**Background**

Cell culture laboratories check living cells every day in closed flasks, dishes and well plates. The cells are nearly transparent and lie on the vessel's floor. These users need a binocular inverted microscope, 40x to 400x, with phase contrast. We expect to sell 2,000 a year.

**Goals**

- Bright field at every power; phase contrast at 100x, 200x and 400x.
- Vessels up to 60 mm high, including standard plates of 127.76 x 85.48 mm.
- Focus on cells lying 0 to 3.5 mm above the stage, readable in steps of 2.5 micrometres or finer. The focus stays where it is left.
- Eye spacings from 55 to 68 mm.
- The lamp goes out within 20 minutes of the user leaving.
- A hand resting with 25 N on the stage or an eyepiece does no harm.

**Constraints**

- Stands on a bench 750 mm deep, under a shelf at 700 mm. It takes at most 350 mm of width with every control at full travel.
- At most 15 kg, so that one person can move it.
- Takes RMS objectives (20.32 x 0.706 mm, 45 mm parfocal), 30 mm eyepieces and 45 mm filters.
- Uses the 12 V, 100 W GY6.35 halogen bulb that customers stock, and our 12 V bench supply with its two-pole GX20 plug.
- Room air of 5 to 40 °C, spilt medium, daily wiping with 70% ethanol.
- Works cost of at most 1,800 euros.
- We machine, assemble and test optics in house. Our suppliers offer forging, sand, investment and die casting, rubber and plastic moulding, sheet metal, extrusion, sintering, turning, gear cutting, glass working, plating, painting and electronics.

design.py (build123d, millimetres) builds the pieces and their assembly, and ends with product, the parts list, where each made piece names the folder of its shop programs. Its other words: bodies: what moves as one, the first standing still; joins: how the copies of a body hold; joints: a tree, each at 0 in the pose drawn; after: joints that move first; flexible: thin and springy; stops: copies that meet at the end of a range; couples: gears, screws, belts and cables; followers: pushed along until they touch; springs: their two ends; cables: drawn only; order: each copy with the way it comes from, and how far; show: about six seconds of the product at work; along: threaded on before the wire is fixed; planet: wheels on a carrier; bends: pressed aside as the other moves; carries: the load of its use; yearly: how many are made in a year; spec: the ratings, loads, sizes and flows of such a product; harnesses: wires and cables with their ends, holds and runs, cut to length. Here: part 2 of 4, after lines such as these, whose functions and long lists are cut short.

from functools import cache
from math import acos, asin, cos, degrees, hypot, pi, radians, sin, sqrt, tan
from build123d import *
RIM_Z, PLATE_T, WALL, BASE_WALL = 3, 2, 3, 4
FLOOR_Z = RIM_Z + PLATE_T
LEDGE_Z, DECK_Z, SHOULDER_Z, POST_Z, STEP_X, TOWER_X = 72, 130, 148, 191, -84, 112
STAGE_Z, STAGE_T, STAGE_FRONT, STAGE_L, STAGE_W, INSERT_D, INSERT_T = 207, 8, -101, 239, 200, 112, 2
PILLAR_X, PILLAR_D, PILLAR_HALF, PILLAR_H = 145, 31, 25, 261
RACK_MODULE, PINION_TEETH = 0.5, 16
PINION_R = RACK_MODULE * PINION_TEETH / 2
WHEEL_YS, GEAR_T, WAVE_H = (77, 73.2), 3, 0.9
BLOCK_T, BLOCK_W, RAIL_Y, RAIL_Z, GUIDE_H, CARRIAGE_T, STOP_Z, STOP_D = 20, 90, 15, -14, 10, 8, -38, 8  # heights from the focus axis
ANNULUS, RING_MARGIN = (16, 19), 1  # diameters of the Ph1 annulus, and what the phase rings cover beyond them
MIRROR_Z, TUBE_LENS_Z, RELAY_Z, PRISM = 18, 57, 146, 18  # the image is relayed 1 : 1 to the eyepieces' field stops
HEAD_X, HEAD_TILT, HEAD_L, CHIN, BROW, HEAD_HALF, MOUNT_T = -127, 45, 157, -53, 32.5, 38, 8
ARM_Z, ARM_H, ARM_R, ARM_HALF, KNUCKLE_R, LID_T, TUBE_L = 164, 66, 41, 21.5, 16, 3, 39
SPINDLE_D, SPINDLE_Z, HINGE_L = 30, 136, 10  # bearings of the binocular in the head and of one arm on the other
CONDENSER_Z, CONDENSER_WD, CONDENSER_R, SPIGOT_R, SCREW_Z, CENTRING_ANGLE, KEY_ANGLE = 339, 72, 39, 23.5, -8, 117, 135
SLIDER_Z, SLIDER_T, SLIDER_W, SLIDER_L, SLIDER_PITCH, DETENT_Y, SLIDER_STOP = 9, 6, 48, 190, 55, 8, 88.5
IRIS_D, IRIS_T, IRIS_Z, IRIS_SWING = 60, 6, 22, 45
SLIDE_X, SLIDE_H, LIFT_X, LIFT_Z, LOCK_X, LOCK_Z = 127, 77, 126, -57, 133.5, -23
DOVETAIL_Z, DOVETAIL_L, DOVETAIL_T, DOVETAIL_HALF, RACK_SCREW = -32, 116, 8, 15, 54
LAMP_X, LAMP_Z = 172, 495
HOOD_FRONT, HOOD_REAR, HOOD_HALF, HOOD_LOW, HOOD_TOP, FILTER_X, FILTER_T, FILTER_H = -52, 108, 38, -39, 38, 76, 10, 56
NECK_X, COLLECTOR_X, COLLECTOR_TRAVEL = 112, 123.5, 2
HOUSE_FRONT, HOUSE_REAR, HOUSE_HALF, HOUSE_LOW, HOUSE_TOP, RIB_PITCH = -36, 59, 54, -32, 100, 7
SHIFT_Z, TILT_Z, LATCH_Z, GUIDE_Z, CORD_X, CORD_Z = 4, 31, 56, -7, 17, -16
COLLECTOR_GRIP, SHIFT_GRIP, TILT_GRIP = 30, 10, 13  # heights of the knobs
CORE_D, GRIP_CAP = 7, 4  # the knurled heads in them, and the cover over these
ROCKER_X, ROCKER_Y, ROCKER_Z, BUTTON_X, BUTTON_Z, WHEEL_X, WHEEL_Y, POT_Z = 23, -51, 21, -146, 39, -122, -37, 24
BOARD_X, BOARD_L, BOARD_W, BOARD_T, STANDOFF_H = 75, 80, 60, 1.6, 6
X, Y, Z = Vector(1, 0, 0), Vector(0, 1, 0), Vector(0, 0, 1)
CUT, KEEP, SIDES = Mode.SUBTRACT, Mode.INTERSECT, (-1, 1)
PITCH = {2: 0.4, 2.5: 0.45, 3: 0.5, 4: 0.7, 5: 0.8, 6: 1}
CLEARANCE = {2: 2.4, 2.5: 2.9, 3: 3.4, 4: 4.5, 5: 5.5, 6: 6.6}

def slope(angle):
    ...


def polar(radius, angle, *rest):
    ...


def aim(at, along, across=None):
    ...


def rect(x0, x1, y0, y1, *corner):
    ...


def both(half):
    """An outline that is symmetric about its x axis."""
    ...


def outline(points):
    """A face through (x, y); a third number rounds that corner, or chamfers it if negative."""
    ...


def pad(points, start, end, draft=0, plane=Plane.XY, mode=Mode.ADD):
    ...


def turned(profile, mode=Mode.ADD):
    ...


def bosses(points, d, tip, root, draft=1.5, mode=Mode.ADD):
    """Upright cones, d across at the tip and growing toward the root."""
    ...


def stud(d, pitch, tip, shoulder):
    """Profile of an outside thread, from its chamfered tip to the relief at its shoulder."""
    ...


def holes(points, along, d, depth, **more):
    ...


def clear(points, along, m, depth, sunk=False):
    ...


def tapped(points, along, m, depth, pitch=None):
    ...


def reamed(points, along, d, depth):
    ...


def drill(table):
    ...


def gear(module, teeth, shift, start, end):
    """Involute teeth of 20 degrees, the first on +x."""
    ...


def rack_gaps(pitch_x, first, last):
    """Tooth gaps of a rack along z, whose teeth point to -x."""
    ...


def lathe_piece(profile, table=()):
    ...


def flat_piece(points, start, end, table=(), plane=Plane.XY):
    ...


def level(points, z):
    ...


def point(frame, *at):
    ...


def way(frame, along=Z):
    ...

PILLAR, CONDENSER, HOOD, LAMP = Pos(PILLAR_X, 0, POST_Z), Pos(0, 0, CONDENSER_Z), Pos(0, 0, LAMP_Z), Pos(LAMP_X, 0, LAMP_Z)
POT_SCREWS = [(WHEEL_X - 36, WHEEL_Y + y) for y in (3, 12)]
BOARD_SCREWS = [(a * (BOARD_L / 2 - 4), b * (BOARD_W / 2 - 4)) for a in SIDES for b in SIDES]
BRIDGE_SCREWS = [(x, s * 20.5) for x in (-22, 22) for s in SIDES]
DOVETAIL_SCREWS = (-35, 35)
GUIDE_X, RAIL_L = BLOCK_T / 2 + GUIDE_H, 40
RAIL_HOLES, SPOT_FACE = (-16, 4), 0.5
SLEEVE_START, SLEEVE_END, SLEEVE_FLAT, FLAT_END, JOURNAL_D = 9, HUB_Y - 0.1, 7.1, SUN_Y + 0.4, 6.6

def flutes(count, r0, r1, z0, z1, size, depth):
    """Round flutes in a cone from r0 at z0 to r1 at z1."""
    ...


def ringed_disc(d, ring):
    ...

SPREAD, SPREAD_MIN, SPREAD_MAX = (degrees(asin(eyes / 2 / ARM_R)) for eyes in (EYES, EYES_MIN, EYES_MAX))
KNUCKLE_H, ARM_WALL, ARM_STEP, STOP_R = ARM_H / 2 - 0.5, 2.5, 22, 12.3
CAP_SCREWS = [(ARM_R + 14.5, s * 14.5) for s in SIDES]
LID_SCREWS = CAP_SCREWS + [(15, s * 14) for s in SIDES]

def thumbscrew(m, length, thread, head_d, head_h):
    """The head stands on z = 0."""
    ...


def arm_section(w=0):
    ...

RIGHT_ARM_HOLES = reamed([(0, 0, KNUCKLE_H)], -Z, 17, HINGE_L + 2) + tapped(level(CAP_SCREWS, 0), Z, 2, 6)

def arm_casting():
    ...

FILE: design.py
def make_right_arm(machined=True):
    with BuildPart() as arm:
        add(arm_casting())
        with BuildSketch(Plane.XY.offset(KNUCKLE_H)):  # limits the eye spacing
            SlotArc(Edge.make_circle(STOP_R, start_angle=181 + 2 * SPREAD_MIN, end_angle=179 + 2 * SPREAD_MAX), 3.5)
        extrude(amount=-1.8, mode=CUT)
        drill(RIGHT_ARM_HOLES * machined)
    return arm.part


SPINDLE_SCREWS = [polar(11.8, 45 + 90 * k) for k in range(4)]
REAR_LID_FIXING, SPINDLE_FIXING = clear(level(LID_SCREWS, -LID_T), Z, 2, 4, sunk=True), clear(level(SPINDLE_SCREWS, 0), -Z, 2.5, 4, sunk=True)
REAR_LID_HOLES = REAR_LID_FIXING + SPINDLE_FIXING + reamed([(0, 0, -LID_T)], Z, 16, 4)
FRONT_LID_HOLES = clear(level(CAP_SCREWS, -LID_T), Z, 2, 4)
TUBE_SEAT = reamed([(ARM_R, 0, -LID_T)], Z, 25, 4)
SPACING_TICKS = [180 + 12 * k for k in range(7)]


def make_rear_lid():
    with BuildPart() as lid:
        extrude(arm_section(), amount=-LID_T)
        drill(REAR_LID_HOLES)
    return lid.part


def make_front_lid():
    with BuildPart() as lid:
        extrude(arm_section(), amount=-LID_T)
        drill(FRONT_LID_HOLES + TUBE_SEAT)
        for angle in SPACING_TICKS:
            with Locations(Rot(0, 0, angle) * Pos(12.5, 0, -LID_T)):
                Box(4, 0.2, 0.6, mode=CUT)
    return lid.part


def make_tube_plate():
    with BuildPart() as plate:
        half = ARM_HALF - 0.7
        pad(both([(ARM_STEP + 0.5, half, 20), (ARM_R + half, half, 15)]), -LID_T, 0)
        drill(FRONT_LID_HOLES + TUBE_SEAT)
    return plate.part


NUT_Z, NUT_H = SPINDLE_Z - WAVE_H, 6
RELAY_HOLES = tapped(level(SPINDLE_SCREWS, ARM_Z - LID_T), -Z, 2.5, 6)
RELAY_NUT_HOLES = holes([(s * 16.3, 0, 0) for s in SIDES], Z, 2, 3)  # for a pin spanner


def make_relay_mount():
    r, tail, lid = SPINDLE_D / 2 - 0.02, NUT_Z - NUT_H, ARM_Z - LID_T
    return lathe_piece([(12.53, tail), *stud(28, 0.75, tail, NUT_Z), (r, NUT_Z), (r, HEAD_L + 1), (18, HEAD_L + 1), (18, lid, -0.3), (7.98, lid), (7.98, ARM_Z - 0.1, -0.3),
                        (6.5, ARM_Z - 0.1), (6.5, RELAY_Z + 5), (11.5, RELAY_Z), (12.53, RELAY_Z)], RELAY_HOLES)


def make_relay_nut():
    return lathe_piece([(14, 0), (18.5, 0, -0.4), (18.5, NUT_H), (14, NUT_H)], RELAY_NUT_HOLES)


def make_hinge_washer():
    return lathe_piece(rect(8.6, KNUCKLE_R - 0.5, 0, 1), holes([(-STOP_R, 0, 1)], -Z, 3.3, 2))


HINGE_SEAT = 1 + HINGE_L + WAVE_H
HINGE_BUSH_HOLES = holes([(s * 9.5, 0, HINGE_SEAT + 3) for s in SIDES], -Z, 2, 1.5)  # for a pin spanner


def make_hinge_bush():
    r = 16.97 / 2
    return lathe_piece([(6.5, 1 - HINGE_L), *stud(16, 0.5, 1 - HINGE_L, 0), (r, 0), (r, HINGE_SEAT), (12, HINGE_SEAT), (12, HINGE_SEAT + 3), (6.5, HINGE_SEAT + 3)], HINGE_BUSH_HOLES)


def make_eyepiece_tube():  # takes 30 mm eyepieces
    return lathe_piece([(11.2, 0.1 - LID_T), (12.48, 0.1 - LID_T, -0.3), (12.48, 0), (17.5, 0), (17.5, TUBE_L, -0.4), (15, TUBE_L, -0.5), (15, 3), (11.2, 3)])


DIOPTER_TRAVEL, DIOPTER_PITCH = 3, 1  # 5 dioptres each way, on a single-start thread
DIOPTER_THREAD, DIOPTER_TURN = (7.5, 10.7), 360 * DIOPTER_TRAVEL / DIOPTER_PITCH
DIOPTER_STOP = tapped([(20.5, 0, DIOPTER_THREAD[1] + DIOPTER_TRAVEL + 1.25)], -X, 2.5, 7.2)  # its screw meets the ring's thread
DIOPTER_TICKS = [polar(19.5, 10 + 20 * k, 20) for k in range(18)]


def make_eyepiece_barrel():  # 30 mm barrel, 22 mm field stop
    floor = 20 - DIOPTER_TRAVEL
    return lathe_piece([(11, -20), (14.98, -20, -0.5), (14.98, 0), (20.5, 0, -1), (20.5, 20, -0.5), (19.1, 20), (19.1, floor), (15, floor), (15, 2), (12.53, 2), (12.53, -5), (11, -5)], DIOPTER_STOP)


def make_diopter_ring():
    with BuildPart() as piece:
        start, end = DIOPTER_THREAD
        turned([(12.53, start), (15, start, -0.7), (15, end), (14, end), (14, 20), (19, 20), (19, 27, -0.6), (16.5, 27), (16.5, 29.5), (18, 29.5), (18, 33, -1), (13.5, 33), (11.5, 31.5), (11.5, 30), (12.53, 30)])
        with Locations(*DIOPTER_TICKS):
            Cylinder(0.75, 10, mode=CUT)
    return piece.part


# ---------------------------------------------------------------- Condenser

DOVETAIL_X, GROOVE_X, RING_R, SLOT_TOP = PILLAR_X - DOVETAIL_T, 129, 29, SLIDER_Z + SLIDER_T + 0.2
DOVETAIL_FIXING = clear([(DOVETAIL_X, 0, z) for z in DOVETAIL_SCREWS], X, 3, 9, sunk=True)
LIFT_RACK_X, LIFT_GAPS, DOVETAIL_PLAY, GIB_GAP = LIFT_X + PINION_R - RACK_MODULE, (-31, 31), 0.02, 0.3
LIFT_RACK_HOLES = clear([(LIFT_RACK_X, 0, s * RACK_SCREW) for s in SIDES], X, 3, 17)
LIFT_RANGE = [DOVETAIL_Z - RACK_SCREW + 2.75 + SLIDE_H, DOVETAIL_Z + RACK_SCREW - 2.75]  # between the heads of the rack's screws
ARM_SCREWS = clear([(PILLAR_X - 0.3, s * 19, z) for s in SIDES for z in (-8, -38)], -X, 3, 19, sunk=True)
GEARBOX_X, BUSH_Y, BUSH_END, BRAKE_T = LIFT_X - 8, 17, PILLAR_HALF + 2, 4
GIB_SCREWS = [(x, s * 11, z) for x, z in ((SLIDE_X, -9), (GEARBOX_X, -70)) for s in SIDES]  # their pads draw the slide onto the rail's flanks
SLIDE_HOLES = ([h for d, depth in ((10, 31), (JOURNAL_D, 45.5)) for h in reamed([(LIFT_X, PILLAR_HALF, LIFT_Z)], -Y, d, depth)]
               + tapped([(LOCK_X, -PILLAR_HALF, LOCK_Z)], Y, 4, 21) + tapped([(LIFT_X, PILLAR_HALF, LIFT_Z)], -Y, 12, 9.5, 0.75)
               + [h for at in GIB_SCREWS for h in tapped([at], X, 4, DOVETAIL_X - at[0] + 1.1)])
CENTRING = [aim(polar(RING_R, s * CENTRING_ANGLE, SCREW_Z), polar(1, s * CENTRING_ANGLE, 0)) for s in SIDES]
SPRING_X, SPRING_L = 41, 13
CLAMP, CLAMP_SEAT = aim((0, -SPIGOT_R, SCREW_Z + 3), -Y), 1.38  # the screw's tip sits in the spigot, and keys it
CARRIER_HOLES = (tapped([(SLIDE_X, *h["at"][1:]) for h in ARM_SCREWS], -X, 3, 8.5) + holes([point(CLAMP, 0, 0, CONDENSER_R - SPIGOT_R)], Y, 7, 8) + holes(GIB_SCREWS[:2], -X, 3.5, 6)
                 + [h for c in CENTRING for h in tapped([point(c, 0, 0, 15)], -way(c), 4, 13.5)] + tapped([(34.5, 0, SCREW_Z)], X, 5, 13.5))


def dovetail(gap=0, play=0):
    return both([(x, DOVETAIL_HALF + play - (x - DOVETAIL_X) * slope(30)) for x in (DOVETAIL_X - gap, PILLAR_X)])


def make_dovetail():
    with BuildPart() as rail:
        pad(dovetail(), -DOVETAIL_L / 2, DOVETAIL_L / 2)
        pad(rect(0, PILLAR_X, 0.5 - DOVETAIL_HALF, DOVETAIL_HALF - 0.5), -DOVETAIL_L, DOVETAIL_L, mode=KEEP)
        drill(DOVETAIL_FIXING + LIFT_RACK_HOLES)
    return rail.part


def make_lift_rack():
    with BuildPart() as rack:
        pad(rect(LIFT_RACK_X, DOVETAIL_X, -5, 5), -DOVETAIL_L / 2, DOVETAIL_L / 2)
        rack_gaps(LIFT_X + PINION_R, *LIFT_GAPS)
        drill(LIFT_RACK_HOLES)
    return rack.part


def make_condenser_slide():
    with BuildPart() as slide:
        pad([(SLIDE_X, 0), (PILLAR_X - 0.3, 0), (PILLAR_X - 0.3, -SLIDE_H), (GEARBOX_X, -SLIDE_H), (GEARBOX_X, LIFT_Z + 8), (SLIDE_X, LIFT_Z + 8)], -PILLAR_HALF, PILLAR_HALF, plane=Plane.XZ)
        for groove in (dovetail(GIB_GAP, DOVETAIL_PLAY), rect(GROOVE_X, PILLAR_X, -5.5, 5.5)):
            pad(groove, -SLIDE_H, 0, mode=CUT)
        drill(ARM_SCREWS + SLIDE_HOLES)
    return slide.part


def make_lift_pinion():
    r, shoulder = JOURNAL_D / 2 - 0.02, BUSH_END + WAVE_H
    with BuildPart() as pinion:
        turned([(0, -19), (r, -19, -0.4), (r, 12), (4.98, 12), (4.98, BUSH_Y), (r, BUSH_Y), (r, shoulder - 0.2), (3.16, shoulder), (3.16, shoulder + BRAKE_T),
                (3.02, shoulder + BRAKE_T + 0.5), (3.02, shoulder + 10.9, -0.3), (0, shoulder + 10.9)])
        gear(RACK_MODULE, PINION_TEETH, 0, -4, 4)
    return pinion.part


LIFT_BUSH_HOLES = holes([(s * 5.4, 0, BUSH_END) for s in SIDES], -Z, 1.5, 1.1)  # for a pin spanner


def make_lift_bush():
    return lathe_piece([(JOURNAL_D / 2, BUSH_Y), *stud(12, 0.75, BUSH_Y, PILLAR_HALF), (7.5, PILLAR_HALF), (7.5, BUSH_END), (JOURNAL_D / 2, BUSH_END)], LIFT_BUSH_HOLES)


BRAKE_BORE = reamed([(0, 0, BRAKE_T)], -Z, 6.3, BRAKE_T + 2)


def make_lift_collar():
    return lathe_piece(rect(0, 6.5, 0, BRAKE_T), BRAKE_BORE)  # keeps the wave washer pressed


def knob(d, height, count, size, bore, hub=0):
    with BuildPart() as piece:
        r = d / 2
        turned([(0, height), (r - 0.4, height, 1.5), (r, 0), (r - 2.4, 0), (r - 2.8, height - 2, 1), (7.2, height - 2), (7, hub),
                (3.1, hub), (bore / 2, height - 7.5), (bore / 2, height - 2), (0, height - 2)])
        flutes(count, r, r - 0.4, 1.5, height, size, 0.5)
    return piece.part


def make_lift_knob():
    return knob(44, 13, 20, 4, 5.95, BRAKE_T + 0.4)  # pressed onto the pinion's knurl


def make_condenser_arm(machined=True):
    with BuildPart() as arm:
        pad(rect(0, SLIDE_X + 1.5, -PILLAR_HALF, PILLAR_HALF), 0, -48, 1)
        pad([(-5, -14), (108, -14, 33), (112, -60), (-5, -60)], -30, 30, plane=Plane.XZ, mode=CUT)
        pad(rect(-5, SLIDE_X - 4.5, -21, 21, 3), -WALL, -50, -1.2, mode=CUT)
        bosses([(0, 0)], 2 * CONDENSER_R - 0.8, -14, 0)
        for angle, reach in ((-CENTRING_ANGLE, RING_R + 15), (CENTRING_ANGLE, RING_R + 15), (0, SPRING_X + 5)):
            pad(rect(30, reach, -3.8, 3.8, 1), 0, -14, 1.5, Plane.XY.rotated((0, 0, angle)))
        bosses([(0, 0)], 69, 1, -15, 2.5, CUT)
        pad([(-60, 26), (-25, 26), (-15, 16), (-15, -16), (-25, -26), (-60, -26)], 1, -15, -2, mode=CUT)  # open toward the user
        if machined:
            split(bisect_by=Plane.YZ.offset(SLIDE_X), keep=Keep.BOTTOM)
            drill(CARRIER_HOLES)
    return arm.part


RING_HOLES, RING_GAP_X = tapped([point(CLAMP, 0, 0, RING_R - SPIGOT_R)], Y, 4, 7.5) + holes([(RING_R, 0, SCREW_Z)], -X, 4.3, 1), -20


FORK_R = SPIGOT_R + 0.03


def make_centring_ring():
    with BuildPart() as piece:
        turned([(FORK_R, -12), (31, -12), (31, SCREW_Z - 2.2), (RING_R, SCREW_Z - 2.2), (RING_R, 0), (37.2, 0), (37.2, 2.5, -0.4), (FORK_R, 2.5, -0.4)])
        split(bisect_by=Plane.YZ.offset(RING_GAP_X))
        pad(rect(-40, 0, -FORK_R - 0.1, FORK_R + 0.1), -13, 3, mode=CUT)  # the condenser slides in from the front
        drill(RING_HOLES)
    return piece.part


def make_centring_spring():
    return lathe_piece(rect(1.4, 2, 0, SPRING_L))


def make_centring_screw():
    return thumbscrew(4, 32, 22, 10, 12)


def make_lock_screw():
    return thumbscrew(4, 22, 18, 13, 7)


BODY_SCREWS = clear([(s * 33.5, 0, 2.5) for s in SIDES], Z, 3, 14, sunk=True)
KEY_WAYS = [Vector(polar(1, s * KEY_ANGLE, 0)) for s in SIDES]  # keys reach the annulus screws along these
BODY_HOLES = (BODY_SCREWS + tapped([(CONDENSER_R - 0.5, DETENT_Y, SLIDER_Z + SLIDER_T / 2)], -X, 4, 16) + holes([CLAMP.position], Y, 4.3, 1)
              + [h for out in KEY_WAYS for h in holes([out * CONDENSER_R + Z * (SLIDER_Z + SLIDER_T / 2)], -out, 3.2, 7)])
CAP_HOLES, LEVER_SLOT_X, LEVER_SLOT_Z, CAP_TOP = tapped(level([h["at"] for h in BODY_SCREWS], SLOT_TOP), Z, 3, 4.2), -20.1, IRIS_Z + 0.2, 53


def make_condenser_body(machined=True):
    with BuildPart() as body:
        turned([(20, -13), (SPIGOT_R, -13, -0.4), (SPIGOT_R, 2.5), (37.5, 2.5), (37.5, 8), (CONDENSER_R, 8), (CONDENSER_R, SLOT_TOP), (18, SLOT_TOP), (18, -5), (20, -5)])
        if machined:
            pad(rect(-SLIDER_W / 2 - 0.1, SLIDER_W / 2 + 0.1, -50, 50), SLIDER_Z, SLOT_TOP, mode=CUT)
            drill(BODY_HOLES)
    return body.part


def make_condenser_cap():
    with BuildPart() as cap:  # the seat on top takes 45 mm filters
        turned([(IRIS_D / 2 + 0.05, SLOT_TOP), (CONDENSER_R, SLOT_TOP), (CONDENSER_R, CAP_TOP, -0.6), (24, CAP_TOP), (24, CAP_TOP + 5), (22.7, CAP_TOP + 5), (22.7, CAP_TOP),
                (20, CAP_TOP), (20, IRIS_Z + IRIS_T), (IRIS_D / 2 + 0.05, IRIS_Z + IRIS_T)])
        pad(rect(-50, LEVER_SLOT_X, -40, 40), LEVER_SLOT_Z, LEVER_SLOT_Z + 4, mode=CUT)
        pad(rect(-30, 30, -30, -8), CAP_TOP + 2, CAP_TOP + 6, mode=CUT)
        drill(CAP_HOLES)
    return cap.part


BARREL_END = STAGE_Z + CONDENSER_WD - CONDENSER_Z


def make_condenser_barrel():
    return lathe_piece([(25.03, BARREL_END), (28, BARREL_END, -0.5), (28, -23), (25, -13), *stud(40, 0.75, -7.5, -13)[::-1], (17.8, -7.5), (17.8, -15), (24, BARREL_END + 3.6), (25.03, BARREL_END + 3.6)])


CELLS, CELL_R, CELL_Z, CELL_TRAVEL, PLUG_L = (SLIDER_PITCH, -SLIDER_PITCH), 15, 1, 1.5, 2  # the second cell is for the optional 4x annulus
CELL_FLANK = CELL_R - 0.13  # where screws and spring bear
CELL_SPRING_L = SLIDER_W / 2 - PLUG_L - CELL_FLANK
CELL_SCREWS = [aim((0, y, SLIDER_T / 2), out) for y in CELLS for out in KEY_WAYS]
CELL_PLUGS = [(SLIDER_W / 2, y, SLIDER_T / 2) for y in CELLS]
STOP_SCREWS = [(-SLIDER_W / 2, s * SLIDER_STOP, SLIDER_T / 2) for s in SIDES]
SLIDER_DIMPLES = [(SLIDER_W / 2, DETENT_Y + k * SLIDER_PITCH, SLIDER_T / 2) for k in (-1, 0, 1)]
SLIDER_HOLES = ([h for c in CELL_SCREWS for h in holes([point(c, 0, 0, 35)], -way(c), 3.2, 10) + tapped([point(c, 0, 0, 25)], -way(c), 3, 10)]
                + tapped(STOP_SCREWS, X, 3, 7) + reamed(CELL_PLUGS, -X, 2.7, 9) + holes(SLIDER_DIMPLES, -X, 1.9, 1))
SLIDER_OUTLINE = rect(-SLIDER_W / 2, SLIDER_W / 2, -SLIDER_L / 2, SLIDER_L / 2, 1.5)
SLIDER_PORTS = [(0, 36, 41), *[(y, 25, 2 * (CELL_R + CELL_TRAVEL)) for y in CELLS]]  # place, clear size, seat


def make_phase_slider():
    with BuildPart() as slider:
        pad(SLIDER_OUTLINE, 0, SLIDER_T)
        for y, through, seat in SLIDER_PORTS:
            with Locations((0, y, SLIDER_T)):
                CounterBoreHole(through / 2, seat / 2, SLIDER_T - CELL_Z)
        drill(SLIDER_HOLES)
    return slider.part


def make_annulus():
    return ringed_disc(25, ANNULUS)  # black but for the ring


def make_annulus_cell():
    return lathe_piece([(11, 0), (CELL_R, 0), (CELL_R - 0.8, 4.8), (12.55, 4.8), (12.55, 1.5), (11, 1.5)])  # its cone keeps it down under the screws


def make_annulus_spring():
    return lathe_piece(rect(0.9, 1.2, 0, CELL_SPRING_L))


def make_spring_plug():
    return lathe_piece([(0, 0), (1.36, 0), (1.36, PLUG_L, -0.1), (0, PLUG_L)])  # ends flush, so that the detent runs over it


# ---------------------------------------------------------------- Illuminator

HOOD_WALL, BRIDGE_T, TONGUE_X, PLATE_X, BOX_T = 2.5, 8, 50, 34, 4
BRIDGE_TOP = POST_Z + PILLAR_H + BRIDGE_T - LAMP_Z
HOOD_SCREWS = [(x, s * 30.5) for x in (58, 96) for s in SIDES]
FLOOR_SCREWS = [(-45.5, 0), (42, -31), (42, 31)]
GUIDE_FIXING = [(FILTER_X, s * 18) for s in SIDES]
RING_SCREWS = [polar(28, a) for a in (90, 210, 330)]
FILTER_SLOT = rect(FILTER_X - FILTER_T / 2 - 0.5, FILTER_X + FILTER_T / 2 + 0.5, -FILTER_H / 2 - 2, FILTER_H / 2 + 2, 2.5)
HOOD_HOLES = (tapped(level(HOOD_SCREWS, BRIDGE_TOP), Z, 4, 9) + tapped(level(FLOOR_SCREWS, HOOD_LOW + 2), Z, 3, 7.5)
              + tapped([(HOOD_REAR, y, z) for y, z in RING_SCREWS], -X, 3, 5.5) + holes([(24, -HOOD_HALF, -29)], Y, 3, 0.6))
HOOD_SIDE = Pos(0, -HOOD_HALF, HOOD_LOW) * Rot(-1, 0, 0) * Pos(0, 0, -HOOD_LOW) * Rot(90, 0, 0)
HOOD_MIRROR = Rot(0, 135, 0) * Pos(0, 0, -3)
BEAM = HOOD * Plane.YZ.location  # z runs toward the lamp


def hood_plan(w, rear):
    return both([(HOOD_FRONT + w, HOOD_HALF - w, 20 - w), (rear, HOOD_HALF - w)])


def hood_body(w):
    with BuildPart() as body:
        pad(hood_plan(w, HOOD_REAR + 10), HOOD_LOW, HOOD_TOP + 1, 1 + w / 15)
        pad([(-70, -60), (-70, -35 - 1.41 * w), (3 + 0.41 * w, HOOD_TOP - w, 22 - w), (130, HOOD_TOP - w), (130, -60)], -50, 50, plane=Plane.XZ, mode=KEEP)
        crown = [e for f in body.faces() if f.normal_at().Z > 0.5 for e in f.edges() if e.center().X < HOOD_REAR and (abs(e.center().Y) > 1 or e.center().X < -45)]
        fillet(crown, 9 - w)
        split(bisect_by=Plane((HOOD_REAR + 0.7 - 1.6 * w, 0, HOOD_LOW), z_dir=(1, 0, slope(1.1))), keep=Keep.BOTTOM)
    return body.part


def hood_notch():
    with BuildPart() as notch:  # the bridge passes here
        pad(rect(100, 115, -35, 35), HOOD_LOW - 1, BRIDGE_TOP, 3)
    return notch.part


def make_hood(machined=True):
    with BuildPart() as hood:
        add(hood_body(0))
        with BuildPart(mode=CUT):
            add(hood_body(HOOD_WALL))
            for points, z in ((HOOD_SCREWS, BRIDGE_TOP), (FLOOR_SCREWS[1:], HOOD_LOW + 2)):
                for x, y in points:
                    pad(rect(x - 3, x + 3, *sorted((y * 0.9, y * 1.4)), 2.5), z, HOOD_TOP, -0.6, mode=CUT)
            pad(rect(-60, FLOOR_SCREWS[0][0] + 3, -3, 3, 2.5), HOOD_LOW + 2, HOOD_TOP, -0.6, mode=CUT)
            with BuildPart(mode=CUT):  # ribs that carry the mirror
                for s in SIDES:
                    pad(rect(-22, 18, s * 14 - 1.2, s * 14 + 1.2), -20, HOOD_TOP, -1)
                split(bisect_by=Plane(HOOD_MIRROR), keep=Keep.BOTTOM)
        add(hood_notch(), mode=CUT)
        if machined:
            split(bisect_by=Plane.YZ.offset(HOOD_REAR - 1), keep=Keep.BOTTOM)
            pad(FILTER_SLOT, 30, 45, plane=Plane.XZ, mode=CUT)
            with Locations(aim((HOOD_REAR, 0, 0), X)):
                Cylinder(18.5, 12, mode=CUT)
            drill(HOOD_HOLES)
    return hood.part


FLOOR_HOLES = clear(level(FLOOR_SCREWS, HOOD_LOW), Z, 3, 3)


def make_hood_floor():
    with BuildPart() as floor:
        pad(hood_plan(HOOD_WALL + 0.3, TONGUE_X - 0.3), HOOD_LOW, HOOD_LOW + 2)
        Cylinder(23, 100, mode=CUT)
        drill(FLOOR_HOLES)
    return floor.part


FIELD_RING_HOLES = tapped([(33.5, 0, 2)], -X, 2.5, 4.5)


def make_field_ring():
    bore = [(IRIS_D / 2 + 0.5, IRIS_T - 0.3), (IRIS_D / 2 + 0.5, 3.9), (IRIS_D / 2 - 0.16, 3.9), (IRIS_D / 2 - 0.16, 0)]  # fits the iris ring and clears its housing
    return lathe_piece([(30, -4.5), (33.5, -4.5, -0.5), (33.5, IRIS_T - 0.3), *bore, (26, 0), (26, -1.5), (30, -1.5)], FIELD_RING_HOLES)


def make_filter():
    return lathe_piece(rect(0, 22.5, 0, 2))  # ground glass that spreads the filament's image over the aperture


BRIDGE_OUTLINE = both([(TONGUE_X, 34.5, 1), (HOOD_REAR + 2, 34.5, 2), (HOOD_REAR + 16, 28, 12), (PILLAR_X + PILLAR_D + 14, 28, 2)])
BRIDGE_STEP = HOOD_REAR - 4
BRIDGE_FIXING = clear([(PILLAR_X + x, y, BRIDGE_TOP) for x, y in BRIDGE_SCREWS], -Z, 4, 9, sunk=True)
TONGUE_FIXING = clear(level(HOOD_SCREWS, HOOD_LOW), Z, 4, 5)
BRIDGE_HOLES = BRIDGE_FIXING + clear(level(HOOD_SCREWS, BRIDGE_TOP), -Z, 4, 9) + tapped(level(GUIDE_FIXING, BRIDGE_TOP), -Z, 3, 5.5)


def make_lamp_bridge():
    with BuildPart() as bridge:
        pad(BRIDGE_OUTLINE, BRIDGE_TOP - BRIDGE_T, BRIDGE_TOP)
        pad(rect(0, BRIDGE_STEP, -40, 40), HOOD_LOW - 10, HOOD_LOW, mode=CUT)
        drill(BRIDGE_HOLES)
    return bridge.part


FILTER_GUIDE = [(x, z) for z, x in both([(BRIDGE_TOP, 8), (4 - FILTER_H / 2, 8), (4 - FILTER_H / 2, FILTER_T / 2 + 0.2), (-FILTER_H / 2, FILTER_T / 2 + 0.2)])]
FILTER_GUIDE_HOLES = clear([(0, y, -FILTER_H / 2) for _, y in GUIDE_FIXING], -Z, 3, 8, sunk=True)


def make_filter_guide():
    return flat_piece(FILTER_GUIDE, -32, 32, FILTER_GUIDE_HOLES, Plane.XZ)


FILTER_PLATE_HOLES = tapped([(66, HOOD_TOP, BOX_T / 2)], -Y, 2, 5)


def make_filter_plate(thickness, table=()):
    with BuildPart() as plate:
        pad([(PLATE_X, HOOD_LOW + 2, 1), (HOOD_REAR - 3, HOOD_LOW + 2, 1), (HOOD_REAR - 3, HOOD_TOP, 6), (PLATE_X + 24, HOOD_TOP, 3), (PLATE_X, 22, 3)], 0, thickness)
        pad(FILTER_SLOT, 0, thickness, mode=CUT)
        drill(table)
    return plate.part


def make_filter_slider():
    with BuildPart() as slider:  # takes 45 mm filters
        pad(rect(-50, 34, -FILTER_H / 2, FILTER_H / 2, 1), -FILTER_T / 2, FILTER_T / 2, 0.6)
        with BuildPart(mode=CUT):
            pad(rect(-48, 32, 2 - FILTER_H / 2, FILTER_H / 2 - 2, 1), -FILTER_T / 2, FILTER_T / 2 - 2, 1)
            bosses([(0, 0)], 48.6, -1, FILTER_T / 2, 1, CUT)
        bosses([(0, 0)], 45.5, FILTER_T / 2 - 2, -2, 1, CUT)
        Hole(21)
        pad(rect(-51, -49.3, -FILTER_H, FILTER_H), 0, FILTER_T, -1.5, mode=CUT)  # finger step
    return slider.part


NECK_PIN, NECK_SCREW_X, SCREW_TIP_R = (0, -27, NECK_X), NECK_X + 3.2, 20.5
MOUNT_RING_FIXING = clear(level(RING_SCREWS, NECK_X), -Z, 3, 6, sunk=True)
MOUNT_RING_HOLES = MOUNT_RING_FIXING + holes([NECK_PIN], -Z, 3.2, 6)
MOUNT_GROOVE = [(r, NECK_SCREW_X + 0.5 + r - SCREW_TIP_R) for r in (22.5, 20.2)] + [(r, NECK_X + 1) for r in (20.2, 22.5)]
NECK_END, NECK_R = LAMP_X + HOUSE_FRONT - 1, 32
NECK_SLOT = rect(COLLECTOR_X - COLLECTOR_TRAVEL - 2.02, COLLECTOR_X + COLLECTOR_TRAVEL + 2.02, -2.3, 2.3, 1.8)
NECK_HOLES = tapped(level(RING_SCREWS, NECK_END), -Z, 3, 7) + tapped([(0, NECK_R, NECK_SCREW_X)], -Y, 4, 11.5) + reamed([NECK_PIN], Z, 2.98, 8)
CELL_HOLES = tapped([(-22, 0, COLLECTOR_X)], X, 4, 6.5)


def make_lamp_mount(grooved=True):
    with BuildPart() as mount:
        turned([(20.15, HOOD_REAR - 1), (34.5, HOOD_REAR - 1), (34.5, NECK_X, -1), (21.98, NECK_X), (21.98, NECK_X + 6, -0.3), (18.5, NECK_X + 6), (18.5, HOOD_REAR + 2.2), (20.15, HOOD_REAR + 2.2)])
        if grooved:  # ring dovetail: the neck screw's cone draws the lamphouse onto the flange, and keeps it when slack
            turned(MOUNT_GROOVE, CUT)
        drill(MOUNT_RING_HOLES)
    return mount.part


def make_lamp_neck():
    with BuildPart() as neck:
        turned([(22, NECK_X), (NECK_R, NECK_X, -0.5), (NECK_R, NECK_END), (22, NECK_END)])
        split(bisect_by=Plane.YZ.offset(2 - NECK_R))  # seat of the collector knob
        pad([(y, z, r) for z, y, r in NECK_SLOT], -40, -15, plane=Plane.YZ, mode=CUT)
        drill(NECK_HOLES)
    return neck.part


LENS_BACK, CELL_END = NECK_END + 8.6, NECK_END + 12
COLLECTOR_RING_HOLES = holes([(s * 19.1, 0, 3) for s in SIDES], -Z, 1.2, 1.5)  # for a pin spanner


def make_collector_cell():
    start, seat = COLLECTOR_X - 3.4, LENS_BACK - 4.36
    return lathe_piece([(17.5, start), (21.93, start, -0.4), (21.93, CELL_END), (20.5, CELL_END), (20.5, LENS_BACK - 0.8), (20.1, LENS_BACK - 1.1), (20.1, seat), (17.5, seat)], CELL_HOLES)


def make_collector_ring():
    return lathe_piece([(18, 0), (20.5, 0), (20.5, 3, -0.3), (18, 3)], COLLECTOR_RING_HOLES)


def grip(d, height, foot=()):
    """An insulating knob, moulded over the knurled end of its screw."""
    with BuildPart() as piece:
        r, start = d / 2, foot[-1][1] if foot else 0
        turned([(CORE_D / 2, 0), *foot, (r, start), (r - 0.3, height, 1), (0, height), (0, height - GRIP_CAP), (CORE_D / 2, height - GRIP_CAP)])
        flutes(24, r, r - 0.3, start + 3, height, 0.8, 0.4)
    return piece.part


def grip_core(height, start=0):
    return [(CORE_D / 2, start), (CORE_D / 2, height - GRIP_CAP), (0, height - GRIP_CAP)]


def make_collector_screw():
    return lathe_piece([(0, -12.3), *stud(4, 0.7, -12.3, -6.1), (2, -6.1), (2, 0), *grip_core(COLLECTOR_GRIP)])


def make_collector_knob():
    return grip(17, COLLECTOR_GRIP, [(9.3, 0), (9.1, 14)])  # wider at its foot


SIDE_Y, DOOR_T, ROD_Y = HOUSE_HALF - 2, 2, WALL + 2 - HOUSE_HALF
DOOR = (-28, 54, -27, 62)
TIE_RODS = [(-20, 86), (-20, 35)]
BAFFLE_SCREW = (-24, -HOUSE_HALF, 67)

BACK_BOSSES = [(s * 37, 20) for s in SIDES]
TRIM_HOLES = [h for z, along in ((HOUSE_TOP, -Z), (HOUSE_LOW, Z)) for h in tapped([(-20, s * 40, z) for s in SIDES], along, 2, 5)]
NECK_FIXING = clear([(HOUSE_FRONT - 1, y, z) for y, z in RING_SCREWS], X, 3, 6)
HOUSE_HOLES = (NECK_FIXING + tapped([(x, -HOUSE_HALF - 1, z) for x, z in TIE_RODS], Y, 3, 7.5) + tapped([(0, -HOUSE_HALF, LATCH_Z)], Y, 4, 7)
               + clear([BAFFLE_SCREW], Y, 3, 4) + tapped([(HOUSE_REAR, y, z) for y, z in BACK_BOSSES], -X, 3, 5) + TRIM_HOLES)


def house_room():
    with BuildPart() as room:
        pad(rect(HOUSE_FRONT + 2, HOUSE_REAR - 2.8, HOUSE_LOW + 2, HOUSE_TOP - 2, 3), -SIDE_Y, HOUSE_HALF - WALL, 1, Plane.XZ)
    return room.part


def make_lamphouse(machined=True):
    middle, height = (HOUSE_TOP + HOUSE_LOW) / 2, HOUSE_TOP - HOUSE_LOW - 4
    with BuildPart() as house:
        pad(rect(HOUSE_FRONT, HOUSE_REAR, HOUSE_LOW, HOUSE_TOP, 2), -SIDE_Y, HOUSE_HALF, plane=Plane.XZ)
        with BuildSketch(Plane.YZ.offset(HOUSE_FRONT)):  # ribs on the front
            with Locations((-1, middle)), GridLocations(RIB_PITCH, 0, 15, 1):
                Rectangle(4, height)
            with Locations((-1, 1)):
                Rectangle(60, 62)
            for a, b in [(a, b) for a in SIDES for b in SIDES]:  # they slant round the neck
                add(outline([(a * y - 1, b * z) for y, z in rect(33, 44, 8, 30)]))
                add([outline([(a * y - 1, b * (z + up)) for y, z in ((33, 18), (44, 7), (44, 10.5), (33, 21.5))]) for up in (2, 9)], mode=CUT)
        extrude(amount=-1)
        with BuildSketch(Plane.XZ.offset(HOUSE_HALF)):  # ribs and label fields round the door
            with Locations((11.5, middle)), GridLocations(RIB_PITCH, 0, 13, 1):
                Rectangle(4, height)
            add([outline(rect(-14, 23, 76, 93)), outline(rect(-14, 16, 64, 71))])
            add(outline(rect(DOOR[0] - 0.5, DOOR[1] + 1.5, DOOR[2] - 3, DOOR[3] + 0.5)), mode=CUT)
            with Locations(BAFFLE_SCREW[::2]):
                Rectangle(7, 9, mode=CUT)
        extrude(amount=1)
        add(house_room(), mode=CUT)
        with Locations(*[aim((x, ROD_Y - 1.5, z), -Y) for x, z in (*TIE_RODS, (0, LATCH_Z))]):  # screw bosses
            Cone(4, 4.3, 3)
        pad(rect(-14, 43, -24, 49, 3), 45, 60, plane=Plane.XZ, mode=CUT)  # behind the door
        for x, d, toward in ((HOUSE_FRONT, 46, X), (HOUSE_REAR, 52, -X)):
            with Locations(aim((x, 0, 0), toward)):
                Cone(d / 2 + 0.5, d / 2 - 0.5, 10, mode=CUT)
        for x in range(-12, 52, 9):  # vents in roof and floor
            pad(rect(x - 2.2, x + 2.2, -36, 36, 1.5), HOUSE_TOP, HOUSE_TOP - 5, 5, mode=CUT)
            pad(rect(x - 2.2, x + 2.2, -36, 36, 1.5), HOUSE_LOW, HOUSE_LOW + 5, 5, mode=CUT)
        drill(HOUSE_HOLES * machined)
    return house.part


def band(path, width):
    """A strip along a path that rises, as wide as width in x."""
    return outline([(x - width / 2, z) for x, z in path] + [(x + width / 2, z) for x, z in path[::-1]])


def make_lamphouse_side():
    lines = [55 - 6 * k for k in range(15)]
    with BuildPart() as panel:
        pad(rect(HOUSE_FRONT, HOUSE_REAR, HOUSE_LOW, HOUSE_TOP, 2), 0, -WALL)
        with BuildSketch(Plane.XY.offset(-WALL)):
            add([band([(x, HOUSE_LOW + 2), (x, 37), (x - 18, 58), (x - 18, HOUSE_TOP - 2)], 1.8) for x in lines[:9]])
            add([band([(x, 58 - 3 * k), (x, HOUSE_TOP - 2)], 1.8) for k, x in enumerate(lines[2::-1])])
            add([band([(x, HOUSE_LOW + 2), (x, 37), (-26, 37 + (x + 26) * 7 / 6)], 1.8) for x in lines[10:12]])
            add([band([(x, HOUSE_LOW + 2), (x, 29)], 1.8) for x in lines[12:] + lines[9:10]] + [band([(x, 68), (x, 81)], 1.8) for x in lines[12:]])
        extrude(amount=0.8, mode=CUT)
        with BuildSketch():
            with Locations(*[(x, z) for x in lines[:12] for z in (-13, 19)]):
                RectangleRounded(3.2, 22, 0.8)
            with Locations(*TIE_RODS):
                Circle(CLEARANCE[3] / 2)
        extrude(amount=-WALL, mode=CUT)
    return panel.part


ROD_L, ROD_STUD = SIDE_Y - ROD_Y, 4.8
ROD_HOLE = tapped([(0, 0, ROD_L)], -Z, 3, 7)


def make_tie_rod():
    return lathe_piece([(0, -ROD_STUD), *stud(3, 0.5, -ROD_STUD, 0), (3, 0), (3, ROD_L), (0, ROD_L)], ROD_HOLE)


BACK_D = 27
BACK_HOLES = clear([(BACK_D, y, z) for y, z in BACK_BOSSES], -X, 3, BACK_D + 1)


def back_body(w):
    with BuildPart() as body:
        loft([Plane.YZ.offset(x) * outline(rect(w - half, half - w, low + w, top - 1.4 * w, 4 - w))
              for x, half, low, top in ((0, 48, HOUSE_LOW, 56), (BACK_D - w, 46.5, HOUSE_LOW + 1, 32 + w))], ruled=True)
    return body.part


def make_lamphouse_back(machined=True):
    with BuildPart() as back:
        add(back_body(0))
        add(back_body(2), mode=CUT)
        with BuildSketch(Plane.XZ):
            add([band([(x, -24), (x, z), (6, z + x - 6)], 2.8) for x, z in ((12, 4), (18, 5))] + [band([(6, -24), (6, 3)], 2.8)])
            add([band([(18, z), (6, z + 12)], 3.6) for z in (12, 19, 26)])
        extrude(amount=60, both=True, mode=CUT)
        with Locations(*[aim((BACK_D / 2 - 0.5, y, z), X) for y, z in BACK_BOSSES]):
            Cone(3, 3.8, BACK_D - 1)
        drill(BACK_HOLES * machined)
    return back.part


BAFFLE_HOLES = clear([(BAFFLE_SCREW[0], WALL - HOUSE_HALF, BAFFLE_SCREW[2])], Y, 3, 3)


def make_light_baffle():
    near, far, top, t = WALL - HOUSE_HALF, 46, 78, 1.5
    with BuildPart() as baffle:
        pad([(near, 62), (near, top, 2 * t), (far, top, 2 * t), (far, -26), (far - t, -26), (far - t, top - t, t), (near + t, top - t, t), (near + t, 62)], -29, 54, plane=Plane.YZ)
        pad(rect(-30, -15, 30, 50), -30, 90, mode=CUT)
        drill(BAFFLE_HOLES)
    return baffle.part


DOOR_FRAME = LAMP * Plane.XZ.location  # x as the product's, y up, z outward
DOOR_TOP, CARRIER_Y, CARRIER_T, LEAF_Y, LEAF_T, LEAF_FOOT, LAMP_SHIFT = HOUSE_HALF + DOOR_T + 1, 39, 7, 30, 0.3, -17, 2
BOSS_Y = CARRIER_Y + CARRIER_T + LAMP_SHIFT
DOOR_HOLES = (reamed([(0, SHIFT_Z, DOOR_TOP)], -Z, 5.1, 9) + clear([(0, TILT_Z, DOOR_TOP)], -Z, 4, 9) + clear([(0, LATCH_Z, DOOR_TOP)], -Z, 4, 4)
              + tapped([(0, GUIDE_Z, BOSS_Y)], Z, 3, 4.8) + holes([(CORD_X, CORD_Z, DOOR_TOP)], -Z, 11.1, 4))


def make_lamp_door(machined=True):
    x0, x1, z0, z1 = DOOR
    shape = lambda w: [(x0 + w, z0 + w, 2), (x1 - w, z0 + w, 2), (x1 - w, z1 - w, w / 2 - 16), (x0 + w, z1 - w, -4)]
    with BuildPart() as door:
        pad(shape(0), HOUSE_HALF, DOOR_TOP)
        with BuildSketch(Plane.XY.offset(DOOR_TOP)):  # grooves between the ribs
            with Locations((11.5, 17)), GridLocations(RIB_PITCH, 0, 10, 1):
                Rectangle(3, 90)
            add(outline([(26, 44), (54, 16), (54, 62), (26, 62)]), mode=CUT)
            add([band([(50, z), (28, z + 22)], 3.6) for z in (26, 34)])
            add(outline(shape(2.5)), mode=KEEP)
            with Locations((0, SHIFT_Z), (0, TILT_Z), (0, LATCH_Z), (CORD_X, CORD_Z)):
                Circle(8, mode=CUT)
        extrude(amount=-1, mode=CUT)
        bosses([(0, SHIFT_Z), (0, TILT_Z)], 9, BOSS_Y + 2, HOUSE_HALF, 3)
        bosses([(0, GUIDE_Z)], 7, BOSS_Y, HOUSE_HALF, 3)
        bosses([(-10.5, -20.5), (39.5, 45.5)], 6.4, HOUSE_HALF - 2.5, HOUSE_HALF, 3)  # locate it in the opening
        drill(DOOR_HOLES * machined)
    return door.part


LEAF_ROOT, LEAF_KNEE, LEAF_ANGLE, LEAF_BEND_R = -12, 14, 10, 2.5
LEAF_SEAT = Pos(0, LEAF_ROOT, LEAF_Y) * Rot(-LEAF_ANGLE, 0, 0)
LAMP_CARRIER = [(LEAF_FOOT - 5, CARRIER_Y + CARRIER_T), (TILT_Z + 5, CARRIER_Y + CARRIER_T), (TILT_Z + 5, CARRIER_Y), (LEAF_FOOT + 4, CARRIER_Y),
                *[(z, LEAF_Y + (LEAF_ROOT - z) * slope(LEAF_ANGLE)) for z in (LEAF_FOOT + 4, LEAF_FOOT - 5)]]
LEAF_SCREWS, SOCKET_SCREWS = [point(LEAF_SEAT, s * 5, LEAF_FOOT - LEAF_ROOT, 0) for s in SIDES], [(s * 6.5, 0) for s in SIDES]
LAMP_CARRIER_HOLES = (tapped([(0, SHIFT_Z, CARRIER_Y + CARRIER_T)], -Z, 5, 9) + reamed([(0, GUIDE_Z, CARRIER_Y + CARRIER_T)], -Z, 4, 9) + tapped(LEAF_SCREWS, way(LEAF_SEAT), 2, 8.5)
                      + tapped([(0, TILT_Z, CARRIER_Y + CARRIER_T)], -Z, 4, 9))
TILT_L, GUIDE_HEAD = 28.5, CARRIER_Y - LAMP_SHIFT - 2.5
TILT_TIP = LEAF_Y + (TILT_Z + 1.51 - LEAF_KNEE) * slope(LEAF_ANGLE)


def make_lamp_carrier():
    return flat_piece(LAMP_CARRIER, -9, 9, LAMP_CARRIER_HOLES, Plane.YZ)


def make_lamp_leaf():
    """Sprung toward the tilt screw from its root, so that the socket stands upright under the preload."""
    (run, rise), (drop, lift), (dy, dz) = polar(24, LEAF_ANGLE), polar(10, LEAF_ANGLE), polar(LEAF_T, LEAF_ANGLE - 90)
    mitre = LEAF_T * slope(LEAF_ANGLE / 2)
    section = [(LEAF_ROOT - drop - dy, LEAF_Y + lift + dz), (LEAF_ROOT - drop, LEAF_Y + lift), *[(z, LEAF_Y, LEAF_BEND_R) for z in (LEAF_ROOT, LEAF_KNEE)],
               (LEAF_KNEE + run, LEAF_Y + rise), (LEAF_KNEE + run + dy, LEAF_Y + rise + dz), *[(z, LEAF_Y - LEAF_T, LEAF_BEND_R + LEAF_T) for z in (LEAF_KNEE + mitre, LEAF_ROOT - mitre)]]
    return flat_piece(section, -10, 10, clear(LEAF_SCREWS, -way(LEAF_SEAT), 2, 1) + clear(level(SOCKET_SCREWS, LEAF_Y), -Z, 2, 1), Plane.YZ)


def make_guide_screw(slotted=True):
    stop = CARRIER_Y - LAMP_SHIFT
    with BuildPart() as screw:
        turned([(0, GUIDE_HEAD), (3.5, GUIDE_HEAD), (3.5, stop), (1.98, stop), (1.98, BOSS_Y), *stud(3, 0.5, BOSS_Y + 4, BOSS_Y)[::-1], (0, BOSS_Y + 4)])
        if slotted:
            pad(rect(-4, 4, -0.75, 0.75), GUIDE_HEAD, GUIDE_HEAD + 1.2, mode=CUT)
    return screw.part


SHIFT_TOP = DOOR_TOP + 1  # the knob stands off the hot door on this collar


def make_shift_screw():
    tip, clip = CARRIER_Y - 1 - SHIFT_TOP, BOSS_Y + 1.8 - SHIFT_TOP
    return lathe_piece([(0, tip), (2.5, tip, -0.5), (2.5, clip - 0.8), (2, clip - 0.8), (2, clip), (2.5, clip), (2.5, -1), *grip_core(SHIFT_GRIP, -1)])


def make_shift_knob():
    return grip(22, SHIFT_GRIP)


def make_tilt_screw():
    return lathe_piece([(0, -TILT_L), *stud(4, 0.7, -TILT_L, -10), (2, -10), (2, 0), *grip_core(TILT_GRIP)])


def make_tilt_knob():
    return grip(15, TILT_GRIP)


DOOR_SCREW_RECESS = holes([(0, 0, 14)], -Z, 4, 2)


def make_door_screw():
    with BuildPart() as screw:
        add(thumbscrew(4, 8, 6, 8, 14))
        drill(DOOR_SCREW_RECESS)
    return screw.part


# ---------------------------------------------------------------- Electrics

POT = aim((WHEEL_X, WHEEL_Y, POT_Z), -Z, X)
POT_BRACKET_HOLES = clear([(x - WHEEL_X, y - WHEEL_Y, FLOOR_Z) for x, y in POT_SCREWS], Z, 3, 3.5)
BOARD = Pos(BOARD_X, 0, FLOOR_Z + STANDOFF_H)


def make_thumbwheel():
    return knob(40, 9.5, 60, 0.8, 5.86)  # grips the 6 mm splined shaft


def make_pot_bracket():
    t, foot, riser = PLATE_T, -42, -27
    section = [(foot, FLOOR_Z), (riser + t, FLOOR_Z, 2 * t), (riser + t, POT_Z - t, t), (12, POT_Z - t), (12, POT_Z), (riser, POT_Z, 2 * t), (riser, FLOOR_Z + t, t), (foot, FLOOR_Z + t)]
    return flat_piece(section, -17, 10, POT_BRACKET_HOLES + holes([(0, 0, POT_Z)], -Z, 7.3, 3) + holes([(7.8, 0, POT_Z)], -Z, 3, 3), Plane.XZ)


def make_control_board():
    return flat_piece(rect(-BOARD_L / 2, BOARD_L / 2, -BOARD_W / 2, BOARD_W / 2), 0, BOARD_T, holes(level(BOARD_SCREWS, 0), Z, 3.2, 3))


# ---------------------------------------------------------------- Bought parts

def make_screw(standard, m, length):
    r = m / 2
    head = {"ISO4762": [(0.75 * m + 0.5, 0), (0.75 * m + 0.5, m)] if m > 2 else [(1.9, 0), (1.9, m)], "ISO7380": [(0.95 * m, 0), (0.95 * m, 0.1 * m), (0.45 * m, 0.55 * m)],
            "ISO7045": [(2.8 if m == 3 else m, 0), (2.8 if m == 3 else m, 0.4 * m), (0.6 * m, 0.78 * m)], "ISO10642": [(1.12 * m, 0)], "ISO4026": []}[standard]
    neck, top = -0.62 * m * (standard == "ISO10642"), head[-1][1] if head else 0
    with BuildPart() as screw:
        turned([(0, -length), (r, -length, -0.1 * m), (r, neck), *head, (0, top)])
        with BuildSketch(Plane.XY.offset(top)):
            if standard == "ISO7045":
                Rectangle(m, m / 5)
                Rectangle(m / 5, m)
            else:
                RegularPolygon(m * {"ISO4026": 0.25, "ISO4762": 0.39}.get(standard, 0.32), 6, major_radius=False)
        extrude(amount=-0.4 * m, mode=CUT)
    return screw.part


def make_ring(bore, d, height):
    return lathe_piece(rect(bore / 2, d / 2, 0, height))


def make_bearing_outer_ring():
    return lathe_piece([(6.5, 0.3), (8, 0.3), (8, 0), (9.5, 0), (9.5, 5), (8, 5), (8, 4.7), (6.5, 4.7)])


def make_infrared_diode():
    return lathe_piece([(0, -2), (2.5, -2), (2.5, WALL, 0.5), (0, WALL)])


def make_wave_washer(bore, d, thickness):
    wave = (WAVE_H - thickness) / 2
    rims = [Edge.make_spline([polar(size / 2, a, wave + wave * cos(radians(3 * a))) for a in range(0, 360, 10)], periodic=True) for size in (bore, d)]
    with BuildPart() as washer:
        extrude(Face.make_surface_from_curves(*rims), amount=thickness, dir=Z)
    return washer.part


def make_tipped_screw(tip):
    """A set screw M4 x 10 that stands on its tip."""
    with BuildPart() as screw:
        turned([(0, 0), *tip, (2, 10), (0, 10)])
        with BuildSketch(Plane.XY.offset(10)):
            RegularPolygon(1, 6, major_radius=False)
        extrude(amount=-2, mode=CUT)
    return screw.part


def make_filter_clip():
    with BuildPart() as clip:
        with BuildSketch(Plane.XZ), Locations((22.2, 0)):
            Circle(0.6)
        revolve(axis=Axis.Z, revolution_arc=345)
    return clip.part


def make_fuse_holder():
    with BuildPart() as holder:
        turned([(0, -24), (5, -24), (5, -10), (6, -10), (6, 0), (7.5, 0), (7.5, 2.5), (6, 2.5), (6, 11, -0.8), (0, 11)])
        with Locations((0, 0, -26.5)), GridLocations(0, 6, 1, 2):
            Box(4, 0.5, 5)
    return holder.part


def make_e_clip():
    with BuildPart() as clip:
        turned(rect(2, 4.5, 0, 0.7))
        pad(rect(0, 5, -1.65, 1.65), 0, 1, mode=CUT)
    return clip.part


def make_lens(d, edge, crown):
    """Flat on z = 0, convex above."""
    with BuildPart() as lens:
        with BuildSketch(Plane.XZ):
            with BuildLine():
                Polyline((0, edge + crown), (0, 0), (d / 2, 0), (d / 2, edge))
                TangentArc((0, edge + crown), (d / 2, edge), tangent=(1, 0))
            make_face()
        revolve(axis=Axis.Z)
    return lens.part


def make_reflector():
    with BuildPart() as mirror:
        turned(rect(0, 20, 0, 4))
        with Locations((0, 0, 84.5)):
            Sphere(82, rotation=(90, 0, 0), mode=CUT)
    return mirror.part


def make_mirror(length, width):
    return flat_piece(rect(-length / 2, length / 2, -width / 2, width / 2), 0, 3)


def make_prism(splitter):
    h = PRISM / 2
    section = [(-h, 0), (ARM_R - h, 0), (ARM_R + h, PRISM), (-h, PRISM)] if splitter else [(h, 0), (ARM_R + h, 0), (ARM_R - h, PRISM), (-h, PRISM)]
    return flat_piece(section, -h, h, plane=Plane.XZ)


def make_compensator():
    h = PRISM / 2
    return flat_piece(rect(-h, h, -h, h), 0, PRISM)  # gives both eyes the same length of glass


def make_plunger_body(m, length, nose):
    return lathe_piece([(0, -length), (m / 2, -length, -0.25), (m / 2, 0, -0.25), (nose / 2 + 0.03, 0), (nose / 2 + 0.03, -0.7 * length), (0, -0.7 * length)])


def make_plunger_nose(d):
    """Its tip lies on z = 0."""
    with BuildPart() as nose:
        with Locations((0, 0, -d / 2)):
            Sphere(d / 2)
    return nose.part


def make_rail():
    with BuildPart() as rail:
        pad(both([(0, 4.5), (3.5, 4.5), (4.3, 3.7), (5.1, 4.5), (6.5, 4.5)]), RAIL_HOLES[0] - 5, RAIL_HOLES[0] - 5 + RAIL_L)
        with Locations(*[aim((6.5, 0, z), X) for z in RAIL_HOLES]):
            CounterBoreHole(1.75, 3, 3.5)
    return rail.part


RAIL_BLOCK_TAPS = [(a * 7.5, b * 5) for a in SIDES for b in SIDES]


def make_rail_block():
    with BuildPart() as block:
        pad(both([(GUIDE_H, 10), (2, 10), (2, 4.53), (3.5, 4.53), (4.3, 3.73), (5.1, 4.53), (6.6, 4.53)]), -14.45, 14.45)
        with Locations(*[aim((GUIDE_H, y, z), X) for y, z in RAIL_BLOCK_TAPS]):
            Hole(1.5, 3)
    return block.part


def make_iris_housing():
    return lathe_piece([(18, 0.2), (24, 0.2), (24, 4.2), (IRIS_D / 2, 4.2), (IRIS_D / 2, IRIS_T), (18, IRIS_T), (18, 3.3), (16, 3.3), (16, 3), (18, 3)])


def make_iris_ring():
    with BuildPart() as piece:
        turned(rect(24.04, IRIS_D / 2 - 0.2, 0, 4.15))
        with Locations(aim((IRIS_D / 2, 0, 2), X)):
            Hole(1.25, 5)
    return piece.part


def make_iris_lever():
    return lathe_piece([(0, -14.5), *stud(2.5, PITCH[2.5], -14.5, -10), (1.6, -10), (1.6, 0), (2.25, 0, -0.4), (2.25, 12, -0.6), (0, 12)])  # its shoulder seats on the iris ring


def make_lamp_socket():
    with BuildPart() as socket:  # GY6.35
        turned(rect(0, 9, 21.5, LEAF_Y - LEAF_T))
        with Locations(*level(SOCKET_SCREWS, 25)):
            Hole(1)
        with Locations((0, 3.175, 21.5), (0, -3.175, 21.5)):
            Hole(0.625, 7.5)
    return socket.part


def make_bulb():
    with BuildPart() as bulb:
        turned([(0, -13), (5.5, -13, 5), (5.5, 11), (0, 11)])
        pad(rect(-1.6, 1.6, -5, 5), 11, 21.5)
        with Locations((0, 3.175, 25), (0, -3.175, 25)):
            Cylinder(0.625, 7.4)
    return bulb.part


def make_rocker_housing():
    with BuildPart() as housing:
        pad(rect(-10.5, 10.5, -7.5, 7.5, 1), 0, 2)
        pad([(x, z) for z, x in both([(0, 9.55), (-PLATE_T, 9.55), (-PLATE_T, 10.2), (-7, 9.55), (-12.5, 9.55)])], -6.4, 6.4, plane=Plane.XZ)
        pad(rect(-8, 8, -5.3, 5.3), -4, 2, mode=CUT)
        with Locations((0, 0, -16.25)), GridLocations(7, 0, 3, 1):
            Box(0.8, 4.8, 7.5)
    return housing.part


def make_rocker():
    return flat_piece([(-6.8, -1), (6.8, -1), (7, 5.5), (0, 3.6), (-7.3, 2.8)], -5.25, 5.25, plane=Plane.XZ)


def make_button_body():
    with BuildPart() as body:
        turned([(0, -26), (7, -26), (7, -15), (8, -15), (8, 0), (9, 0), (9, 2, -1), (6.05, 2), (6.05, -4), (0, -4)])
        with Locations((0, 0, -29.5)), GridLocations(8, 0, 2, 1):
            Box(0.5, 2.8, 7)
    return body.part


def make_nut(bore, flats, height):
    with BuildPart() as nut:
        with BuildSketch():
            RegularPolygon(flats / 2, 6, major_radius=False)
            Circle(bore / 2, mode=CUT)
        extrude(amount=height)
    return nut.part
